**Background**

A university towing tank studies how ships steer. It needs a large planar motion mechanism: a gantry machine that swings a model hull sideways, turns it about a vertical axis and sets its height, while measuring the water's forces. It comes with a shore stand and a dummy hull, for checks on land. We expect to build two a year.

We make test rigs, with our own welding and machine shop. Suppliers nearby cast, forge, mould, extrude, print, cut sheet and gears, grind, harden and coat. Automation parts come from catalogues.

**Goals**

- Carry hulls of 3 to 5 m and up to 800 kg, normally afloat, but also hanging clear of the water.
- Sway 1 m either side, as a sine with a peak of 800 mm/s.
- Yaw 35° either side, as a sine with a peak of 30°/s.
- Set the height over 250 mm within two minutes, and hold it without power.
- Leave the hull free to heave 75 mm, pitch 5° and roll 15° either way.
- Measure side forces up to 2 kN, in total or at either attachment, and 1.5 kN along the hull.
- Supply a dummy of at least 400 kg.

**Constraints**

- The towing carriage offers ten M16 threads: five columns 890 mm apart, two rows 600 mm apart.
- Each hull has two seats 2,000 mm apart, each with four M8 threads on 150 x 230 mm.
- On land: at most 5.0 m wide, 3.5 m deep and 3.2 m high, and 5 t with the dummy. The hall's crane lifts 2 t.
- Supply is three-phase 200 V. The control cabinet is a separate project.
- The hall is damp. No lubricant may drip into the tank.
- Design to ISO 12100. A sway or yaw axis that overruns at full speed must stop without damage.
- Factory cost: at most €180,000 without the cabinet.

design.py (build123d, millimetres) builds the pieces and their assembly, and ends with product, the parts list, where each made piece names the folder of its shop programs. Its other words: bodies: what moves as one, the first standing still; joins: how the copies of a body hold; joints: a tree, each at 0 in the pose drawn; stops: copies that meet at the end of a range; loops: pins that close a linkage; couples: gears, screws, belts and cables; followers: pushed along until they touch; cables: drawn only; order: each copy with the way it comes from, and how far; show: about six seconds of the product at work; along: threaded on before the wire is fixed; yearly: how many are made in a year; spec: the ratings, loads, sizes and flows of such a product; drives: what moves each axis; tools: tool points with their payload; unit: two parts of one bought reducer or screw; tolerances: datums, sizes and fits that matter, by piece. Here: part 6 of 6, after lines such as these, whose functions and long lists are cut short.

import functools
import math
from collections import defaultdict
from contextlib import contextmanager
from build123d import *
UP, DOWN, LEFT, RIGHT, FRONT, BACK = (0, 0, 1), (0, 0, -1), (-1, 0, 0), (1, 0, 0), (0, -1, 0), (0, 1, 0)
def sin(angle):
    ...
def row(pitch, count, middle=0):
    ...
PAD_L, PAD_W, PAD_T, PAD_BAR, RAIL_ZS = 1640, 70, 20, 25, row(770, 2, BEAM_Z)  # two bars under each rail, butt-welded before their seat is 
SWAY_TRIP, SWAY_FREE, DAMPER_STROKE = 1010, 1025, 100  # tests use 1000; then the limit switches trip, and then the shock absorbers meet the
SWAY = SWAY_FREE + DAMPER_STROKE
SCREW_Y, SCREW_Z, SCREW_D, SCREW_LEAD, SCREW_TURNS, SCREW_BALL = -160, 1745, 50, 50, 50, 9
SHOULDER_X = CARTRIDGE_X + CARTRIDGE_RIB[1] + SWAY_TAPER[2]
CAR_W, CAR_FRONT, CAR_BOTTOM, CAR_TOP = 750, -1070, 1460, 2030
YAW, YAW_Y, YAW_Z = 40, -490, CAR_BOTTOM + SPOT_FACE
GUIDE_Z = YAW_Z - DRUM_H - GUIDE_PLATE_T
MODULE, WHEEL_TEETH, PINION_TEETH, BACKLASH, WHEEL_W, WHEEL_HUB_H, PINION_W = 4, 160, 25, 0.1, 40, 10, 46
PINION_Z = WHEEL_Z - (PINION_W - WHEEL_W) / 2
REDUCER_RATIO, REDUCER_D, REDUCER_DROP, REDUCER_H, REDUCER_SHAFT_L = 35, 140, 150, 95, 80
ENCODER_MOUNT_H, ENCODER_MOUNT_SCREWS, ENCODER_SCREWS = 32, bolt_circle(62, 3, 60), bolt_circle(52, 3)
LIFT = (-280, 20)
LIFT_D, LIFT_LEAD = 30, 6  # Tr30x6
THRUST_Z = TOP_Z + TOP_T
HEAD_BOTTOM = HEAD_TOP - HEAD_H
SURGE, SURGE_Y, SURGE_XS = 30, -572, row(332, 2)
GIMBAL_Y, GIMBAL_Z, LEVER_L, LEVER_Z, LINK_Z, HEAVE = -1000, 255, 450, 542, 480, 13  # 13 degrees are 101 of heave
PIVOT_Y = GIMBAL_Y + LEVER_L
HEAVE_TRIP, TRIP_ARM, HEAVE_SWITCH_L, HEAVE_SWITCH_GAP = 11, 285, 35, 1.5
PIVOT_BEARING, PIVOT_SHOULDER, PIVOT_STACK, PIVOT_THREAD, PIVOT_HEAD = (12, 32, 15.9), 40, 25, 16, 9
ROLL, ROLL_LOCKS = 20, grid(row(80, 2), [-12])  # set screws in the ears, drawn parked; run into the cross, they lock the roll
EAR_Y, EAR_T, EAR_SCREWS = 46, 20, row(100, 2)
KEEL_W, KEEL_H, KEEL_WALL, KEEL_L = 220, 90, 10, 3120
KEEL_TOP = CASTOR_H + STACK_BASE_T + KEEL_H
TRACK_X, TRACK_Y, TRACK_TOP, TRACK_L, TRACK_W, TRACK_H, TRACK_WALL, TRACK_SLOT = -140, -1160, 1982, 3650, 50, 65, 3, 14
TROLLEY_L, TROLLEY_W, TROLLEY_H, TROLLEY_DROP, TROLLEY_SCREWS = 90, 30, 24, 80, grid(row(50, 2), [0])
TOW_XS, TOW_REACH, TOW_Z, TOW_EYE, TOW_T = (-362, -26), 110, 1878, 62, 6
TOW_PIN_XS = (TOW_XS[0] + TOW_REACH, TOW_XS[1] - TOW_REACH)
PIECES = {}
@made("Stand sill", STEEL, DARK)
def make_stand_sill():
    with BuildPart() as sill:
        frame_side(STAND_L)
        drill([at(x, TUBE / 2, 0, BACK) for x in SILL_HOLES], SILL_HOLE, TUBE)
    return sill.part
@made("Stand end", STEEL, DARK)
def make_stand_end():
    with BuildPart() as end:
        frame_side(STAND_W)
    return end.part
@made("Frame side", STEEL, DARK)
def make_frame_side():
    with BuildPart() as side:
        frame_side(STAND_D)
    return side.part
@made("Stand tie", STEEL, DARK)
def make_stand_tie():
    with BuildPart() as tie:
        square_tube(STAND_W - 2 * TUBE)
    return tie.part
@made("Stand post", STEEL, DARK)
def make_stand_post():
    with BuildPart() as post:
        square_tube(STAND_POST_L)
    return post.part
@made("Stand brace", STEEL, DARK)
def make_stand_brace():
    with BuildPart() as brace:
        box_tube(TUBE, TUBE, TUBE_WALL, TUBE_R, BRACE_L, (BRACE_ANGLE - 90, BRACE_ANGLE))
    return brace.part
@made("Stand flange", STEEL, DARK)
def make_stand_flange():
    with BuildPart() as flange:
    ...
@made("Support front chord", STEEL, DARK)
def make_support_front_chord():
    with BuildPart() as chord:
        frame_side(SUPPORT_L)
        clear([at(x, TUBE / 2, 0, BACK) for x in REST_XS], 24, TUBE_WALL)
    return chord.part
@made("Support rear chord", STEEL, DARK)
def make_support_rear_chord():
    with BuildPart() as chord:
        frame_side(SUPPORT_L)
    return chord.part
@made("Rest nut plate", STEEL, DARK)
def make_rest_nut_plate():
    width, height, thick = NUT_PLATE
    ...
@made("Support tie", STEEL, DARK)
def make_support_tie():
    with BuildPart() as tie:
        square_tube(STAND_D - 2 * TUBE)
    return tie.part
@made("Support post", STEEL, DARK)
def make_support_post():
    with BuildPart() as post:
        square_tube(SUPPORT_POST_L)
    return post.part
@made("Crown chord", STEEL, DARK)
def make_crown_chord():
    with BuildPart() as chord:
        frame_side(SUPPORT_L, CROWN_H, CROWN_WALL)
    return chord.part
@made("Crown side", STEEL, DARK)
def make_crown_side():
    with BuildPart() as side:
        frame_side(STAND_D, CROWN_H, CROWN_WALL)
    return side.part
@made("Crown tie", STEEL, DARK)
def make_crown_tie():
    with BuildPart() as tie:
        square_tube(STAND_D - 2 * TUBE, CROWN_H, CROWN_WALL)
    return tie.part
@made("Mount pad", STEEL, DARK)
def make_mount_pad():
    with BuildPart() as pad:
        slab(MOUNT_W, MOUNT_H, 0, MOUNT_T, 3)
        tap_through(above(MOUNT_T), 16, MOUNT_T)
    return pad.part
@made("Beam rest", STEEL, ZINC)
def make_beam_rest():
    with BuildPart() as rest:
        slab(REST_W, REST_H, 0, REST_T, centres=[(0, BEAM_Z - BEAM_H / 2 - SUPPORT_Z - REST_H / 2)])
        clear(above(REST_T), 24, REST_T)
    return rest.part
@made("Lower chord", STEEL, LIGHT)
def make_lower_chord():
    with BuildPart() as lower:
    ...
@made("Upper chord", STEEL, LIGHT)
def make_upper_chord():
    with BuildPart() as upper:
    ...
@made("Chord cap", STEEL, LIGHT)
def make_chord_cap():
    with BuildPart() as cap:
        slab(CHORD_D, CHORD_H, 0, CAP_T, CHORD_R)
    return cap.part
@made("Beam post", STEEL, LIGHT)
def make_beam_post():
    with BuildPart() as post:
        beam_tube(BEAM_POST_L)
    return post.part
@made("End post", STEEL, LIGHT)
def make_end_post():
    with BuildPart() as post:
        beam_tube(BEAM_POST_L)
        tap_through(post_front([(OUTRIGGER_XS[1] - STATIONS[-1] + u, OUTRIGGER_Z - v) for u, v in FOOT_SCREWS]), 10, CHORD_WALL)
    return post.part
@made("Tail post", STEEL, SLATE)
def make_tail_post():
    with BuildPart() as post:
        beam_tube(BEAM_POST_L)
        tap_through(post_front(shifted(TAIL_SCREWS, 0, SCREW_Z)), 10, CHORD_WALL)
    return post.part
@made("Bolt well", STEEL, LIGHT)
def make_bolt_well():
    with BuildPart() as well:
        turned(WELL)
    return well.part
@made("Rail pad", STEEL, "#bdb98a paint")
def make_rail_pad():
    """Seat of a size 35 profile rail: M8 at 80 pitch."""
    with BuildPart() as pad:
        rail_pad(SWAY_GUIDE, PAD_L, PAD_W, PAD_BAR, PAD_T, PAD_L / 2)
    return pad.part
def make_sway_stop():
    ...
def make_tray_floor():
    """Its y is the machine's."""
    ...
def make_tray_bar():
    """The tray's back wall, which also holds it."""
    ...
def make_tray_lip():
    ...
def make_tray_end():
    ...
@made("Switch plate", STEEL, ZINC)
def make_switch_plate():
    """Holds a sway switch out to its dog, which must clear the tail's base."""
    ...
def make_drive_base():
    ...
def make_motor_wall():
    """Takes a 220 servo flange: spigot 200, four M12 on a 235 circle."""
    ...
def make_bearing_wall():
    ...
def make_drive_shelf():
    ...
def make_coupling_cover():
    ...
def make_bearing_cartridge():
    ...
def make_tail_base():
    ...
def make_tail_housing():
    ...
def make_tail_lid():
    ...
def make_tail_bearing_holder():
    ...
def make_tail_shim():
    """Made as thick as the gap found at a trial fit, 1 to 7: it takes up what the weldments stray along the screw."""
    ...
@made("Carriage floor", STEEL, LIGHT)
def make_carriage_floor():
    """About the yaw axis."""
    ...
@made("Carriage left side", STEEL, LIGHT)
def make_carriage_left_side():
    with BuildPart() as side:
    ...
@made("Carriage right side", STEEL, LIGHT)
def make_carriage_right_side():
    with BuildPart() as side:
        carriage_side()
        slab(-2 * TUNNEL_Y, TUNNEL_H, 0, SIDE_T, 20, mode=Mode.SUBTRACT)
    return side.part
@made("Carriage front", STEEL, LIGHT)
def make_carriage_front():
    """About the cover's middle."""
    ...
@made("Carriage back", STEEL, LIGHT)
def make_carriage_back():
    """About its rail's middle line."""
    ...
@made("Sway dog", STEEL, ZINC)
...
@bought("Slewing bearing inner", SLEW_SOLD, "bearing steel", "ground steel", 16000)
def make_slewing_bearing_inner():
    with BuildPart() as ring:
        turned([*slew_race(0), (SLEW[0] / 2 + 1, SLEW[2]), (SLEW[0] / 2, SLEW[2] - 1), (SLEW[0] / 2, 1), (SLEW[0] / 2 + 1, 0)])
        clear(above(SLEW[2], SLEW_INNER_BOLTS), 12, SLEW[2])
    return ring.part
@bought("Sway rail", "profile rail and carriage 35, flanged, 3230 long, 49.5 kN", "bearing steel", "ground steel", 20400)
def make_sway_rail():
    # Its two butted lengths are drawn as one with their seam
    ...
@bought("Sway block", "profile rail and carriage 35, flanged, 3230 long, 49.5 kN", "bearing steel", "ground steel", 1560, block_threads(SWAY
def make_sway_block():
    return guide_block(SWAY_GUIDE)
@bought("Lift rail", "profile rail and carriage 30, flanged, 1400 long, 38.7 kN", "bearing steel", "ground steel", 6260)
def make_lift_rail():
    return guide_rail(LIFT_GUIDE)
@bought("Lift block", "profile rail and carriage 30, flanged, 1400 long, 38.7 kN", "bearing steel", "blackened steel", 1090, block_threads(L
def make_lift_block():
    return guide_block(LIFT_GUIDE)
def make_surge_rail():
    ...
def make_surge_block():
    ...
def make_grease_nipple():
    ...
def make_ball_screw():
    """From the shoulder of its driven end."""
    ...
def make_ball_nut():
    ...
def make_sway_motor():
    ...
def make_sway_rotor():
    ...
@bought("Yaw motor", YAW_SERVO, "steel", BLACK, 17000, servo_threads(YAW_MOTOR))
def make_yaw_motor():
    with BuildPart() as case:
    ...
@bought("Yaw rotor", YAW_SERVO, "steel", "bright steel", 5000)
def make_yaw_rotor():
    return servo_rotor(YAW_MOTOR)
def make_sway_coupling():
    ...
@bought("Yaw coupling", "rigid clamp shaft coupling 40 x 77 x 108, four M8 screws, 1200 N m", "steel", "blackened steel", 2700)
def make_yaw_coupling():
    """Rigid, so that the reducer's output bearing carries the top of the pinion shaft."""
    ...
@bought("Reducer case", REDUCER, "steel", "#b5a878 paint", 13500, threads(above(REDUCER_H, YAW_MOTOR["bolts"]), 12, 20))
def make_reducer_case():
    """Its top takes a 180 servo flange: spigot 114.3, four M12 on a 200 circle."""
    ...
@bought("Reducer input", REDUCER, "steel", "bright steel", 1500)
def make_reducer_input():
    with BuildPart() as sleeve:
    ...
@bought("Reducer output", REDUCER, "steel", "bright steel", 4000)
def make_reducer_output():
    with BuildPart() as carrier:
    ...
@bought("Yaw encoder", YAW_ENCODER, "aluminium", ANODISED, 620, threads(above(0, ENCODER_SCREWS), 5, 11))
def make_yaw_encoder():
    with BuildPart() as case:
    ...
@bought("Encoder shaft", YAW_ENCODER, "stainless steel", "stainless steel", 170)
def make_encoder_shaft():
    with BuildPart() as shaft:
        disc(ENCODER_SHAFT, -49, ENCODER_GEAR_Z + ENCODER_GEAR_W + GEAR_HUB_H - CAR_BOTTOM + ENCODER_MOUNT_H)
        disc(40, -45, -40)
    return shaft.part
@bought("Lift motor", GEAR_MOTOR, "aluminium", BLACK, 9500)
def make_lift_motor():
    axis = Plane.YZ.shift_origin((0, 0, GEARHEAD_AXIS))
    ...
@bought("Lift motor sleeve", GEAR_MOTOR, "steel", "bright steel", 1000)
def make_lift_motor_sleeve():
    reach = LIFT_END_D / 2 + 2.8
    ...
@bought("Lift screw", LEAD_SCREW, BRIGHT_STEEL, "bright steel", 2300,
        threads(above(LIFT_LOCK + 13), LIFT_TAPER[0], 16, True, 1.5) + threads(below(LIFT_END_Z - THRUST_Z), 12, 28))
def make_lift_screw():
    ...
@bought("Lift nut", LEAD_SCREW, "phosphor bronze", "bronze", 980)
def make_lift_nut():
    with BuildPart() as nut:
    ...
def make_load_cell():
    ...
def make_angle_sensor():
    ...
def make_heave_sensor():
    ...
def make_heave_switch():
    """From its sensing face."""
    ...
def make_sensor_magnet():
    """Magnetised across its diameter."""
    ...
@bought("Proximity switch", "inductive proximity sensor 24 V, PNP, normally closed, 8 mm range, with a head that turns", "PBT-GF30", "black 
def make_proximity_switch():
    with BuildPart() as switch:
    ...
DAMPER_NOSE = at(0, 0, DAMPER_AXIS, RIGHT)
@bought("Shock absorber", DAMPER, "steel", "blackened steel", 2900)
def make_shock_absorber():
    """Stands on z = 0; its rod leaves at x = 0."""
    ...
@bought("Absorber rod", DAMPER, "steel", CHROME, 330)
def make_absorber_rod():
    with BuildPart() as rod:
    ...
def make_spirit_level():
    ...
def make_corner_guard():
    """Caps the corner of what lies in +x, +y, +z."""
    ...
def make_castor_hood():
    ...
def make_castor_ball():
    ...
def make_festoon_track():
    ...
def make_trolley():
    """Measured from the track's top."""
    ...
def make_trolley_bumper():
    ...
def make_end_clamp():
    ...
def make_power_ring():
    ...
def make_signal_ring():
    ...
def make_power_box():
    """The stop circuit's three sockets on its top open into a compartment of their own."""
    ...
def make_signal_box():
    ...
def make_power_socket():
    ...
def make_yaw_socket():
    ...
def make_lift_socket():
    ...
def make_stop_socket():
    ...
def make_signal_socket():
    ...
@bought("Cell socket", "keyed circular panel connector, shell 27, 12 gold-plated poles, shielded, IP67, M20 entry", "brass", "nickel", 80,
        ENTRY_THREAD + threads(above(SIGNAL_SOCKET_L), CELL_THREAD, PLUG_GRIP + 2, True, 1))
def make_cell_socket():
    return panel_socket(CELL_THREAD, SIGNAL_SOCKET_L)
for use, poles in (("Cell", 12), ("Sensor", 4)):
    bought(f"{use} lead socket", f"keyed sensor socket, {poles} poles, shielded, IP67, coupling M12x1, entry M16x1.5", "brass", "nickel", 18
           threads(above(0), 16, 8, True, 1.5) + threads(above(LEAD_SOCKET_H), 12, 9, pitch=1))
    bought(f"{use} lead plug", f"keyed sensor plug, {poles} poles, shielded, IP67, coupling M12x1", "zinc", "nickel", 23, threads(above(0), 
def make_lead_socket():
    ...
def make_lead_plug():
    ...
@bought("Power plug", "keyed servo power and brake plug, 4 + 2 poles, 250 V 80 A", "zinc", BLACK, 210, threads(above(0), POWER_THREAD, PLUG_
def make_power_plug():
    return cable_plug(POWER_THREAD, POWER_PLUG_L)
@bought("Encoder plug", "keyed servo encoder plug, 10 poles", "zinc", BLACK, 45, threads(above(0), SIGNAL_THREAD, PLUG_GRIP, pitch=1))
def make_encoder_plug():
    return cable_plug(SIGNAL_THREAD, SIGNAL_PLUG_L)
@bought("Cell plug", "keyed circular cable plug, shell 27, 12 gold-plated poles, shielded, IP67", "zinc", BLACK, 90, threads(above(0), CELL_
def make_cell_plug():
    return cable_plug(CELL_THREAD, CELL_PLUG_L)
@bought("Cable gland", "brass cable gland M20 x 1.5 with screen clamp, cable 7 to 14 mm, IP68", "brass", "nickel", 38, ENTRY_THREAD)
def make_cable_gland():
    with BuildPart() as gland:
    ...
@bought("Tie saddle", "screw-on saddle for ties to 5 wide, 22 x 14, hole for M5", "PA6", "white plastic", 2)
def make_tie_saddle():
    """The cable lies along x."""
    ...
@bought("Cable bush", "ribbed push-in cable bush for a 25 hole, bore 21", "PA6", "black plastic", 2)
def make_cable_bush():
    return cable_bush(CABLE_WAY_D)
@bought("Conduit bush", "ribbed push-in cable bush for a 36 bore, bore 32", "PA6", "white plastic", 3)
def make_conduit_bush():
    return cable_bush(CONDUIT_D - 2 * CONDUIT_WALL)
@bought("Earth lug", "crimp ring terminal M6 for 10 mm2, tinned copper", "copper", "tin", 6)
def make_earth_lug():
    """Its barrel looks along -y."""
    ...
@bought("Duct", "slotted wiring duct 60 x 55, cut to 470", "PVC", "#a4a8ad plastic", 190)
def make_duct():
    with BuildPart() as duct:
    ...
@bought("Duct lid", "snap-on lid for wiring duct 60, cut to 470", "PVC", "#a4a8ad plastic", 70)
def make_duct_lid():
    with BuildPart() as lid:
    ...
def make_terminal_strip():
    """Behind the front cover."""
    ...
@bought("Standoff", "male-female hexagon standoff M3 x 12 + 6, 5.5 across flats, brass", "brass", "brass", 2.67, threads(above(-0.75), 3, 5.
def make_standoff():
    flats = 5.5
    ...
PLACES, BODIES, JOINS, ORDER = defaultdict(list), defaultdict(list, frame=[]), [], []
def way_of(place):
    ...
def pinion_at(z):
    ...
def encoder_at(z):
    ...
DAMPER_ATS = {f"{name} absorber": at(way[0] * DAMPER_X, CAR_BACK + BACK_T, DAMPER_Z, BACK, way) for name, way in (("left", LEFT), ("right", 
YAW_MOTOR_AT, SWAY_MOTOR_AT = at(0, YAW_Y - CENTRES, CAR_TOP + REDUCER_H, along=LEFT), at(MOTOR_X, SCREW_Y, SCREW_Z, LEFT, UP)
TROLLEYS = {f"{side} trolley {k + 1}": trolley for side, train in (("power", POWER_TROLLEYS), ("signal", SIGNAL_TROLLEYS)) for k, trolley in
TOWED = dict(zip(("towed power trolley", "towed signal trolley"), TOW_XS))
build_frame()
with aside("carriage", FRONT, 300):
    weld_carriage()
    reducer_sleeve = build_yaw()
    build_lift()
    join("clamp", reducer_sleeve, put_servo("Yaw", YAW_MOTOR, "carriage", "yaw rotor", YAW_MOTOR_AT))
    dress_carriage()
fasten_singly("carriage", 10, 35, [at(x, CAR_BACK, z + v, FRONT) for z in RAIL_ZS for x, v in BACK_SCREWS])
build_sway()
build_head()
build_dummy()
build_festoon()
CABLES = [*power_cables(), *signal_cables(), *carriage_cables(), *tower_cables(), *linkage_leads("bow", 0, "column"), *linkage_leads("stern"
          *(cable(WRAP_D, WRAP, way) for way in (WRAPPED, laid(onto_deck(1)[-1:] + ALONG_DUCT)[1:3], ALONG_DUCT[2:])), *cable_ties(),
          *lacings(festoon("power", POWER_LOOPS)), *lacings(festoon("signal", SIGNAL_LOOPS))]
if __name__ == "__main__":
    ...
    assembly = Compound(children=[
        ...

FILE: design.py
        *[place * make_front_cover() for place in PLACES["Front cover"]],  # Front cover
        *[place * make_terminal_strip() for place in PLACES["Terminal strip"]],  # Terminal strip
        *[place * make_name_plate() for place in PLACES["Name plate"]],  # Name plate
        *[place * make_tow_pin() for place in PLACES["Tow pin"]],  # Tow pin
        *[place * make_corner_guard() for place in PLACES["Corner guard"]],  # Corner guard
        *[place * make_ball_screw() for place in PLACES["Ball screw"]],  # Ball screw
        *[place * make_ball_nut() for place in PLACES["Ball nut"]],  # Ball nut
        *[place * make_shaft_seal() for place in PLACES["Shaft seal"]],  # Shaft seal
        *[place * make_sway_bearing_outer() for place in PLACES["Sway bearing outer"]],  # Sway bearing outer
        *[place * make_sway_bearing_inner() for place in PLACES["Sway bearing inner"]],  # Sway bearing inner
        *[place * make_bearing_cartridge() for place in PLACES["Bearing cartridge"]],  # Bearing cartridge
        *[place * make_sway_lock_nut() for place in PLACES["Sway lock nut"]],  # Sway lock nut
        *[place * make_drive_base() for place in PLACES["Drive base"]],  # Drive base
        *[place * make_motor_wall() for place in PLACES["Motor wall"]],  # Motor wall
        *[place * make_bearing_wall() for place in PLACES["Bearing wall"]],  # Bearing wall
        *[place * make_drive_shelf() for place in PLACES["Drive shelf"]],  # Drive shelf
        *[place * make_sway_coupling() for place in PLACES["Sway coupling"]],  # Sway coupling
        *[place * make_sway_motor() for place in PLACES["Sway motor"]],  # Sway motor
        *[place * make_sway_rotor() for place in PLACES["Sway rotor"]],  # Sway rotor
        *[place * make_coupling_cover() for place in PLACES["Coupling cover"]],  # Coupling cover
        *[place * make_tail_bearing_holder() for place in PLACES["Tail bearing holder"]],  # Tail bearing holder
        *[place * make_tail_shim() for place in PLACES["Tail shim"]],  # Tail shim
        *[place * make_tail_base() for place in PLACES["Tail base"]],  # Tail base
        *[place * make_tail_housing() for place in PLACES["Tail housing"]],  # Tail housing
        *[place * make_tail_lid() for place in PLACES["Tail lid"]],  # Tail lid
        *[place * make_sway_stop() for place in PLACES["Sway stop"]],  # Sway stop
        *[place * make_tray_floor() for place in PLACES["Tray floor"]],  # Tray floor
        *[place * make_tray_bar() for place in PLACES["Tray bar"]],  # Tray bar
        *[place * make_tray_lip() for place in PLACES["Tray lip"]],  # Tray lip
        *[place * make_tray_end() for place in PLACES["Tray end"]],  # Tray end
        *[place * make_head_beam() for place in PLACES["Head beam"]],  # Head beam
        *[place * make_head_pad() for place in PLACES["Head pad"]],  # Head pad
        *[place * make_weld_nut() for place in PLACES["Weld nut"]],  # Weld nut
        *[place * make_surge_pad() for place in PLACES["Surge pad"]],  # Surge pad
        *[place * make_head_cap() for place in PLACES["Head cap"]],  # Head cap
        *[place * make_eye_bolt() for place in PLACES["Eye bolt"]],  # Eye bolt
        *[place * make_spirit_level() for place in PLACES["Spirit level"]],  # Spirit level
        *[place * make_head_hatch() for place in PLACES["Head hatch"]],  # Head hatch
        *[place * make_lead_socket() for place in PLACES["Sensor lead socket"]],  # Sensor lead socket
        *[place * make_lead_socket() for place in PLACES["Cell lead socket"]],  # Cell lead socket
        *[place * make_surge_rail() for place in PLACES["Surge rail"]],  # Surge rail
        *[place * make_slide_plate() for place in PLACES["Slide plate"]],  # Slide plate
        *[place * make_surge_block() for place in PLACES["Surge block"]],  # Surge block
        *[place * make_grease_nipple() for place in PLACES["Grease nipple"]],  # Grease nipple
        *[place * make_slide_edge() for place in PLACES["Slide edge"]],  # Slide edge
        *[place * make_slide_grip() for place in PLACES["Slide grip"]],  # Slide grip
        *[place * make_nose_block() for place in PLACES["Nose block"]],  # Nose block
        *[place * make_rung() for place in PLACES["Rung"]],  # Rung
        *[place * make_heave_axle() for place in PLACES["Heave axle"]],  # Heave axle
        *[place * make_link_bar() for place in PLACES["Link bar"]],  # Link bar
        *[place * make_nose_shaft() for place in PLACES["Nose shaft"]],  # Nose shaft
        *[place * make_heave_sleeve() for place in PLACES["Heave sleeve"]],  # Heave sleeve
        *[place * make_bearing_outer("Heave bearing") for place in PLACES["Heave bearing outer"]],  # Heave bearing outer
        *[place * make_bearing_inner("Heave bearing") for place in PLACES["Heave bearing inner"]],  # Heave bearing inner
        *[place * make_end_washer() for place in PLACES["End washer"]],  # End washer
        *[place * make_counterweight() for place in PLACES["Counterweight"]],  # Counterweight
        *[place * make_lever_bar() for place in PLACES["Lever bar"]],  # Lever bar
        *[place * make_left_cheek() for place in PLACES["Left cheek"]],  # Left cheek
        *[place * make_window_web() for place in PLACES["Window web"]],  # Window web
        *[place * make_cheek_tie() for place in PLACES["Cheek tie"]],  # Cheek tie
        *[place * make_right_cheek() for place in PLACES["Right cheek"]],  # Right cheek
        *[place * make_sensor_magnet() for place in PLACES["Sensor magnet"]],  # Sensor magnet
        *[place * make_heave_sensor() for place in PLACES["Heave sensor"]],  # Heave sensor
        *[place * make_heave_switch() for place in PLACES["Heave switch"]],  # Heave switch
        *[place * make_gimbal_fork() for place in PLACES["Gimbal fork"]],  # Gimbal fork
        *[place * make_load_cell() for place in PLACES["Load cell"]],  # Load cell
        *[place * make_gimbal_cross() for place in PLACES["Gimbal cross"]],  # Gimbal cross
        *[place * make_pivot_sleeve() for place in PLACES["Pivot sleeve"]],  # Pivot sleeve
        *[place * make_bearing_outer("Pivot bearing") for place in PLACES["Pivot bearing outer"]],  # Pivot bearing outer
        *[place * make_bearing_inner("Pivot bearing") for place in PLACES["Pivot bearing inner"]],  # Pivot bearing inner
        *[place * make_pivot_screw() for place in PLACES["Pivot screw"]],  # Pivot screw
        *[place * make_angle_sensor() for place in PLACES["Angle sensor"]],  # Angle sensor
        *[place * make_model_plate() for place in PLACES["Model plate"]],  # Model plate
        *[place * make_roll_ear() for place in PLACES["Roll ear"]],  # Roll ear
        *[place * make_roll_lock_screw() for place in PLACES["Roll lock screw"]],  # Roll lock screw
        *[place * make_slide_gusset() for place in PLACES["Slide gusset"]],  # Slide gusset
        *[place * make_surge_lock() for place in PLACES["Surge lock"]],  # Surge lock
        *[place * make_surge_stop() for place in PLACES["Surge stop"]],  # Surge stop
        *[place * make_lead_plug() for place in PLACES["Sensor lead plug"]],  # Sensor lead plug
        *[place * make_lead_plug() for place in PLACES["Cell lead plug"]],  # Cell lead plug
        *[place * make_keel() for place in PLACES["Keel"]],  # Keel
        *[place * make_stack_base() for place in PLACES["Stack base"]],  # Stack base
        *[place * make_inner_weight() for place in PLACES["Inner weight"]],  # Inner weight
        *[place * make_castor_hood() for place in PLACES["Castor hood"]],  # Castor hood
        *[place * make_castor_ball() for place in PLACES["Castor ball"]],  # Castor ball
        *[place * make_side_weight() for place in PLACES["Side weight"]],  # Side weight
        *[place * make_top_weight() for place in PLACES["Top weight"]],  # Top weight
        *[place * make_outrigger_foot() for place in PLACES["Outrigger foot"]],  # Outrigger foot
        *[place * make_outrigger() for place in PLACES["Outrigger"]],  # Outrigger
        *[place * make_track_tongue() for place in PLACES["Track tongue"]],  # Track tongue
        *[place * make_power_box() for place in PLACES["Power box"]],  # Power box
        *[place * make_power_socket() for place in PLACES["Power socket"]],  # Power socket
        *[place * make_lift_socket() for place in PLACES["Lift socket"]],  # Lift socket
        *[place * make_yaw_socket() for place in PLACES["Yaw socket"]],  # Yaw socket
        *[place * make_stop_socket() for place in PLACES["Stop socket"]],  # Stop socket
        *[place * make_signal_box() for place in PLACES["Signal box"]],  # Signal box
        *[place * make_signal_socket() for place in PLACES["Signal socket"]],  # Signal socket
        *[place * make_festoon_track() for place in PLACES["Festoon track"]],  # Festoon track
        *[place * make_trolley() for place in PLACES["Trolley"]],  # Trolley
        *[place * make_trolley_bumper() for place in PLACES["Trolley bumper"]],  # Trolley bumper
        *[place * make_tow_link() for place in PLACES["Tow link"]],  # Tow link
        *[place * make_end_clamp() for place in PLACES["End clamp"]],  # End clamp
        *[place * make_power_ring() for place in PLACES["Power ring"]],  # Power ring
        *[place * make_signal_ring() for place in PLACES["Signal ring"]],  # Signal ring
        *[place * make_button_screw(10, 30) for place in PLACES["Button screw M10x30"]],  # Button screw M10x30
        *[place * make_button_screw(3, 6) for place in PLACES["Button screw M3x6"]],  # Button screw M3x6
        *[place * make_button_screw(4, 8) for place in PLACES["Button screw M4x8"]],  # Button screw M4x8
        *[place * make_button_screw(5, 10) for place in PLACES["Button screw M5x10"]],  # Button screw M5x10
        *[place * make_button_screw(8, 12) for place in PLACES["Button screw M8x12"]],  # Button screw M8x12
        *[place * make_cap_screw(10, 150) for place in PLACES["Cap screw M10x150"]],  # Cap screw M10x150
        *[place * make_cap_screw(10, 20) for place in PLACES["Cap screw M10x20"]],  # Cap screw M10x20
        *[place * make_cap_screw(10, 30) for place in PLACES["Cap screw M10x30"]],  # Cap screw M10x30
        *[place * make_cap_screw(10, 35) for place in PLACES["Cap screw M10x35"]],  # Cap screw M10x35
        *[place * make_cap_screw(10, 60) for place in PLACES["Cap screw M10x60"]],  # Cap screw M10x60
        *[place * make_cap_screw(12, 100) for place in PLACES["Cap screw M12x100"]],  # Cap screw M12x100
        *[place * make_cap_screw(12, 35) for place in PLACES["Cap screw M12x35"]],  # Cap screw M12x35
        *[place * make_cap_screw(12, 40) for place in PLACES["Cap screw M12x40"]],  # Cap screw M12x40
        *[place * make_cap_screw(12, 45) for place in PLACES["Cap screw M12x45"]],  # Cap screw M12x45
        *[place * make_cap_screw(12, 55) for place in PLACES["Cap screw M12x55"]],  # Cap screw M12x55
        *[place * make_cap_screw(16, 40) for place in PLACES["Cap screw M16x40"]],  # Cap screw M16x40
        *[place * make_cap_screw(4, 12) for place in PLACES["Cap screw M4x12"]],  # Cap screw M4x12
        *[place * make_cap_screw(5, 16) for place in PLACES["Cap screw M5x16"]],  # Cap screw M5x16
        *[place * make_cap_screw(5, 20) for place in PLACES["Cap screw M5x20"]],  # Cap screw M5x20
        *[place * make_cap_screw(5, 35) for place in PLACES["Cap screw M5x35"]],  # Cap screw M5x35
        *[place * make_cap_screw(6, 12) for place in PLACES["Cap screw M6x12"]],  # Cap screw M6x12
        *[place * make_cap_screw(6, 25) for place in PLACES["Cap screw M6x25"]],  # Cap screw M6x25
        *[place * make_cap_screw(6, 40) for place in PLACES["Cap screw M6x40"]],  # Cap screw M6x40
        *[place * make_cap_screw(6, 45) for place in PLACES["Cap screw M6x45"]],  # Cap screw M6x45
        *[place * make_cap_screw(6, 60) for place in PLACES["Cap screw M6x60"]],  # Cap screw M6x60
        *[place * make_cap_screw(8, 140) for place in PLACES["Cap screw M8x140"]],  # Cap screw M8x140
        *[place * make_cap_screw(8, 20) for place in PLACES["Cap screw M8x20"]],  # Cap screw M8x20
        *[place * make_cap_screw(8, 22) for place in PLACES["Cap screw M8x22"]],  # Cap screw M8x22
        *[place * make_cap_screw(8, 25) for place in PLACES["Cap screw M8x25"]],  # Cap screw M8x25
        *[place * make_cap_screw(8, 30) for place in PLACES["Cap screw M8x30"]],  # Cap screw M8x30
        *[place * make_cap_screw(8, 35) for place in PLACES["Cap screw M8x35"]],  # Cap screw M8x35
        *[place * make_cap_screw(8, 40) for place in PLACES["Cap screw M8x40"]],  # Cap screw M8x40
        *[place * make_cap_screw(8, 60) for place in PLACES["Cap screw M8x60"]],  # Cap screw M8x60
        *[place * make_cap_screw(5, 16) for place in PLACES["Cap screw 12.9 M5x16"]],  # Cap screw 12.9 M5x16
        *[place * make_cap_screw(5, 20) for place in PLACES["Cap screw 12.9 M5x20"]],  # Cap screw 12.9 M5x20
        *[place * make_dowel(10, 40) for place in PLACES["Dowel 10x40"]],  # Dowel 10x40
        *[place * make_dowel(16, 40) for place in PLACES["Dowel 16x40"]],  # Dowel 16x40
        *[place * make_dowel(8, 30) for place in PLACES["Dowel 8x30"]],  # Dowel 8x30
        *[place * make_hex_bolt(10, 50) for place in PLACES["Hex bolt M10x50"]],  # Hex bolt M10x50
        *[place * make_hex_bolt(10, 70) for place in PLACES["Hex bolt M10x70"]],  # Hex bolt M10x70
        *[place * make_hex_bolt(10, 85) for place in PLACES["Hex bolt M10x85"]],  # Hex bolt M10x85
        *[place * make_hex_bolt(12, 40) for place in PLACES["Hex bolt M12x40"]],  # Hex bolt M12x40
        *[place * make_hex_bolt(12, 50) for place in PLACES["Hex bolt M12x50"]],  # Hex bolt M12x50
        *[place * make_hex_bolt(16, 55) for place in PLACES["Hex bolt M16x55"]],  # Hex bolt M16x55
        *[place * make_hex_bolt(24, 60) for place in PLACES["Hex bolt M24x60"]],  # Hex bolt M24x60
        *[place * make_hex_bolt(24, 70) for place in PLACES["Hex bolt M24x70"]],  # Hex bolt M24x70
        *[place * make_hex_bolt(8, 30) for place in PLACES["Hex bolt M8x30"]],  # Hex bolt M8x30
        *[place * make_nut(10) for place in PLACES["Nut M10"]],  # Nut M10
        *[place * make_nut(12) for place in PLACES["Nut M12"]],  # Nut M12
        *[place * make_nut(16) for place in PLACES["Nut M16"]],  # Nut M16
        *[place * make_set_screw(5, 8) for place in PLACES["Set screw M5x8"]],  # Set screw M5x8
        *[place * make_set_screw(8, 25) for place in PLACES["Set screw M8x25"]],  # Set screw M8x25
        *[place * make_stud(12, 280) for place in PLACES["Stud M12x280"]],  # Stud M12x280
        *[place * make_washer(12) for place in PLACES["Washer M12"]],  # Washer M12
        *[place * make_washer(16) for place in PLACES["Washer M16"]],  # Washer M16
        *[place * make_washer(24) for place in PLACES["Washer M24"]],  # Washer M24
        *[place * make_washer(8) for place in PLACES["Washer M8"]],  # Washer M8
    ])


def joint(name, kind, parent, body, point, axis, span=None, **more):
    return {"name": name, "type": kind, "on": parent, "moves": body, "at": list(point), "axis": list(axis), **({"range": list(span)} if span else {}), **more}


def linkage_joints(end, other, slide, sign):
    """The parallelogram and the pitch pivot of one linkage; sign is 1 at the bow. The water moves them, and a positive heave lifts the hull.

    Heave and roll have their whole range over the water; ashore the floor carries the dummy. Opposite heaves pitch the hull 5.8 degrees.
    """
    pivot, nose, axis = YAW_Y + sign * PIVOT_Y, YAW_Y + sign * GIMBAL_Y, (-sign, 0, 0)
    return [joint(f"{end} heave", "hinge", slide, f"{end} lever", (0, pivot, LEVER_Z), axis, (-HEAVE, HEAVE), holds_by="load", after={f"{other} heave": 0}),
            joint(f"{end} link", "hinge", slide, f"{end} link", (0, pivot, LINK_Z), axis),
            joint(f"{end} nose", "hinge", f"{end} lever", f"{end} post", (0, nose, LEVER_Z), axis),
            joint(f"{end} pitch", "hinge", f"{end} post", f"{end} cross", (0, nose, GIMBAL_Z), RIGHT)]


GEAR_RATIO = WHEEL_TEETH / PINION_TEETH
SHOW_HEAVE = HEAVE_TRIP - 1
SHOW_DROP = LEVER_L * sin(SHOW_HEAVE)

product = {
    "name": "Large-amplitude planar motion mechanism",
    "yearly": 2,
    "pieces": PIECES,
    "bodies": dict(BODIES),
    "joins": JOINS,
    "tolerances": {"together": [["Guide drum", "Guide plate"]]},

    "joints": [
        joint("sway", "slide", "frame", "carriage", (0, -PAD_T, RAIL_ZS[0]), RIGHT, (-SWAY, SWAY)),
        joint("yaw", "hinge", "carriage", "tower", (0, YAW_Y, CAR_BOTTOM), UP, (-YAW, YAW)),
        joint("lift", "slide", "tower", "column", (0, YAW_Y, GUIDE_Z), UP, LIFT),
        joint("sway screw", "hinge", "frame", "sway screw", (SHOULDER_X, SCREW_Y, SCREW_Z), RIGHT),
        joint("yaw pinion", "hinge", "carriage", "yaw pinion", pinion_at(PINION_Z).position, UP),
        joint("yaw rotor", "hinge", "carriage", "yaw rotor", YAW_MOTOR_AT.position, UP),
        joint("yaw encoder", "hinge", "carriage", "yaw encoder", encoder_at(CAR_BOTTOM - ENCODER_MOUNT_H).position, UP),
        joint("lift screw", "hinge", "tower", "lift screw", (0, YAW_Y, THRUST_Z), UP),
        *linkage_joints("bow", "stern", "column", 1),
        # Afloat the water holds heave and roll; as drawn the castors do, and the roll is free only once they are off the floor
        joint("roll", "hinge", "bow cross", "hull", (0, YAW_Y + GIMBAL_Y, GIMBAL_Z), BACK, (-ROLL, ROLL), holds_by="load", after={"bow heave": 11, "stern heave": 11}),
        joint("surge", "slide", "column", "stern slide", (0, YAW_Y - SURGE_Y, HEAD_BOTTOM), BACK),  # follows the levers, by up to 23 of its 30
        *linkage_joints("stern", "bow", "stern slide", -1),
        *[joint(body, "slide", "frame", body, (x, TRACK_Y, TRACK_TOP - TRACK_H), RIGHT) for body, (x, _, _) in TROLLEYS.items()],
        *[joint(body, "slide", "frame", body, (x, TRACK_Y, TRACK_TOP - TRACK_H), RIGHT) for body, x in TOWED.items()],
        *[joint(rod, "slide", "carriage", rod, (place * DAMPER_NOSE).position, way_of(place * DAMPER_NOSE), (-DAMPER_STROKE, 0)) for rod, place in DAMPER_ATS.items()],
    ],
    # Each shock absorber's own spring runs its rod out
    "followers": [{"joint": rod, "between": [f"Absorber rod-{k}", f"Sway stop-{k}"], "toward": 1} for k, rod in enumerate(DAMPER_ATS, 1)],
    "loops": [
        {"between": ["bow link", "bow post"], "at": [0, YAW_Y + GIMBAL_Y, LINK_Z], "axis": RIGHT},
        {"between": ["stern link", "stern post"], "at": [0, YAW_Y - GIMBAL_Y, LINK_Z], "axis": RIGHT},
        # The stern's two roll bearings
        *[{"between": ["stern cross", "hull"], "at": [0, y, GIMBAL_Z], "axis": BACK} for y in row(2 * (EAR_Y + EAR_T) - PIVOT_BEARING[2], 2, YAW_Y - GIMBAL_Y)],
        # The tow pins in their links
        *[{"between": [body, "carriage"], "type": "slot", "at": [x, TRACK_Y - (TROLLEY_W + TOW_T) / 2, TOW_Z], "axis": FRONT, "along": UP} for body, x in zip(TOWED, TOW_PIN_XS)],
    ],
    "couples": [
        {"follows": "sway screw", "drive": "sway", "ratio": -360 / SCREW_LEAD, "between": ["Ball screw-1", "Ball nut-1"], "unit": True},
        {"follows": "yaw pinion", "drive": "yaw", "ratio": -GEAR_RATIO, "between": ["Yaw pinion-1", "Yaw wheel-1"]},
        {"follows": "yaw encoder", "drive": "yaw", "ratio": -GEAR_RATIO, "between": ["Encoder gear-1", "Yaw wheel-1"]},
        {"follows": "yaw rotor", "drive": "yaw pinion", "ratio": REDUCER_RATIO, "between": ["Reducer input-1", "Reducer output-1"], "unit": True},
        {"follows": "lift screw", "drive": "lift", "ratio": -360 / LIFT_LEAD, "between": ["Lift screw-1", "Lift nut-1"], "unit": True},
        *[{"follows": body, "drive": "sway", "ratio": share, "cable": True} for body, (_, share, _) in TROLLEYS.items()],
    ],
    "stops": [
        {"joint": "sway", "at": -SWAY, "between": ["Absorber rod-1", "Sway stop-1"]},
        {"joint": "sway", "at": SWAY, "between": ["Absorber rod-2", "Sway stop-2"]},
        *[{"joint": rod, "at": end, "between": [f"Absorber rod-{k}", f"Shock absorber-{k}"]} for k, rod in enumerate(DAMPER_ATS, 1) for end in (-DAMPER_STROKE, 0)],
        {"joint": "lift", "at": LIFT[0], "between": ["Lift nut-1", "Lift stop-1"]},
        {"joint": "lift", "at": LIFT[1], "between": ["Lift nut-1", "Top plate-1"]},
        {"joint": "bow heave", "at": HEAVE, "between": ["Lever bar-1", "Dowel 16x40-1"]},
        {"joint": "bow heave", "at": -HEAVE, "between": ["Lever bar-1", "Dowel 16x40-2"]},
        {"joint": "stern heave", "at": HEAVE, "between": ["Lever bar-3", "Dowel 16x40-5"]},
        {"joint": "stern heave", "at": -HEAVE, "between": ["Lever bar-3", "Dowel 16x40-6"]},
        *[{"joint": "roll", "at": angle, "between": ["Model plate-1", "Gimbal fork-1"]} for angle in (-ROLL, ROLL)],
    ],
    # Sway: 32 N m (peak 90) on a lead of 50 at 90%. Yaw: 11.5 N m through 35 x 6.4 at 90%; its drive limits the motor to 15 N m, which the reducer bears.
    # Lift: 65 N m (97 starting) on Tr30x6 at 35%, which locks itself.
    "drives": [
        {"joint": "sway", "by": ["Sway motor-1", "Sway rotor-1"], "rated": 3600, "peak": 10100, "speed": 800, "brake": True},
        {"joint": "yaw", "by": ["Yaw motor-1", "Yaw rotor-1"], "rated": 2300, "peak": 3000, "speed": 30, "brake": True},
        {"joint": "lift", "by": ["Lift motor-1", "Lift motor sleeve-1"], "rated": 23500, "peak": 35000, "speed": 3.7, "brake": True},
    ],
    "tools": [{"on": "Keel-1", "at": [0, YAW_Y, KEEL_TOP], "payload_kg": 800}],  # the heaviest hull; it floats, and takes the dummy's place instead of adding to it
    "spec": {"grams": 3930000, "size": [4255, KEEL_L, 2890], "volts": 200},
    # The cabinet stands apart and is left out; its cables plug into the power box and the signal box. No plug fits another's socket:
    #   each motor and the stop circuit has a shell size of its own, and each of the six signal sockets a key position of its own.
    # Rails: three-phase 200 V, 40 A, through isolator, 40 A breaker, filter and contactor to the drives; 24 V, 5 A, fused in the cabinet, for brakes,
    #   switches and sensors (500 mA fuse on the sensor board); 10 V, 30 mA a cell, from the cabinet's bridge amplifiers.
    # Earth: a core to each motor; 10 mm2 from the power box to the beam, and from the beam, sleeved black, through the left festoon to the deck.
    # Sway motor and brake: 5 kW servo drive (26 A, peak 78), screened 4 x 4 + 2 x 1 mm2 from the power box;
    #   its encoder and thermal protector: the same drive, by a screened 10-core behind the beam to the signal box.
    # Yaw motor and brake: 2 kW servo drive (17 A, limited to 22), screened 4 x 2.5 + 2 x 1 mm2 in the left festoon;
    #   its encoder and thermal protector: the same drive, by a screened 10-core in the right festoon.
    # Lift motor, brake and thermal protector: 0.4 kW vector inverter (2.5 A), screened 4 x 1.5 + 4 x 0.75 mm2 in the left festoon and up a tower post.
    # Load cells: each has one screened 10-core (excitation, sense, X, Y, K) to its ratiometric amplifiers, by way of hatch, conduit, hood, right festoon and
    #   signal box; the screen runs on through the connectors' shells.
    # Angle sensors: hatch, conduit, sensor board, then a screened cable with a pair for each to the controller's differential inputs.
    # Switches and SSI encoders share one socket and go to the controller and the safety relay. Sway switches: straight to the signal box. Yaw switches and
    #   yaw encoder: terminal strip, sensor board, right festoon. Lift switches, lift encoder and heave switches: conduit, sensor board, right festoon.
    # The stop buttons on the cabinet and the limit switches open a two-channel safety relay, which takes the drives' torque off and drops the brakes.
    #   Ashore, the link on top of the power box closes the towing carriage's part of that circuit.
    # Ashore, the controller keeps the dummy off the stands: it holds |sway| + 1560 sin |yaw| within 1250.
    # Either heave switch opens the lift's own safety relay, which then lets it run only upward, so that it never presses on a grounded hull.
    "cables": CABLES,
    "order": ORDER,
    "show": [
        {"move": {"lift": -SHOW_DROP, "bow heave": SHOW_HEAVE, "stern heave": SHOW_HEAVE}, "seconds": 0.9},
        {"move": {"sway": -1000}, "seconds": 1.3},
        {"move": {"sway": 0, "yaw": 25}, "seconds": 1.3},
        {"move": {"sway": 1000, "yaw": 0}, "seconds": 1.3},
        {"move": {"sway": 0, "yaw": -25}, "seconds": 1.3},
        {"move": {"yaw": 0, "lift": 0, "bow heave": 0, "stern heave": 0}, "seconds": 0.9},
    ],
}
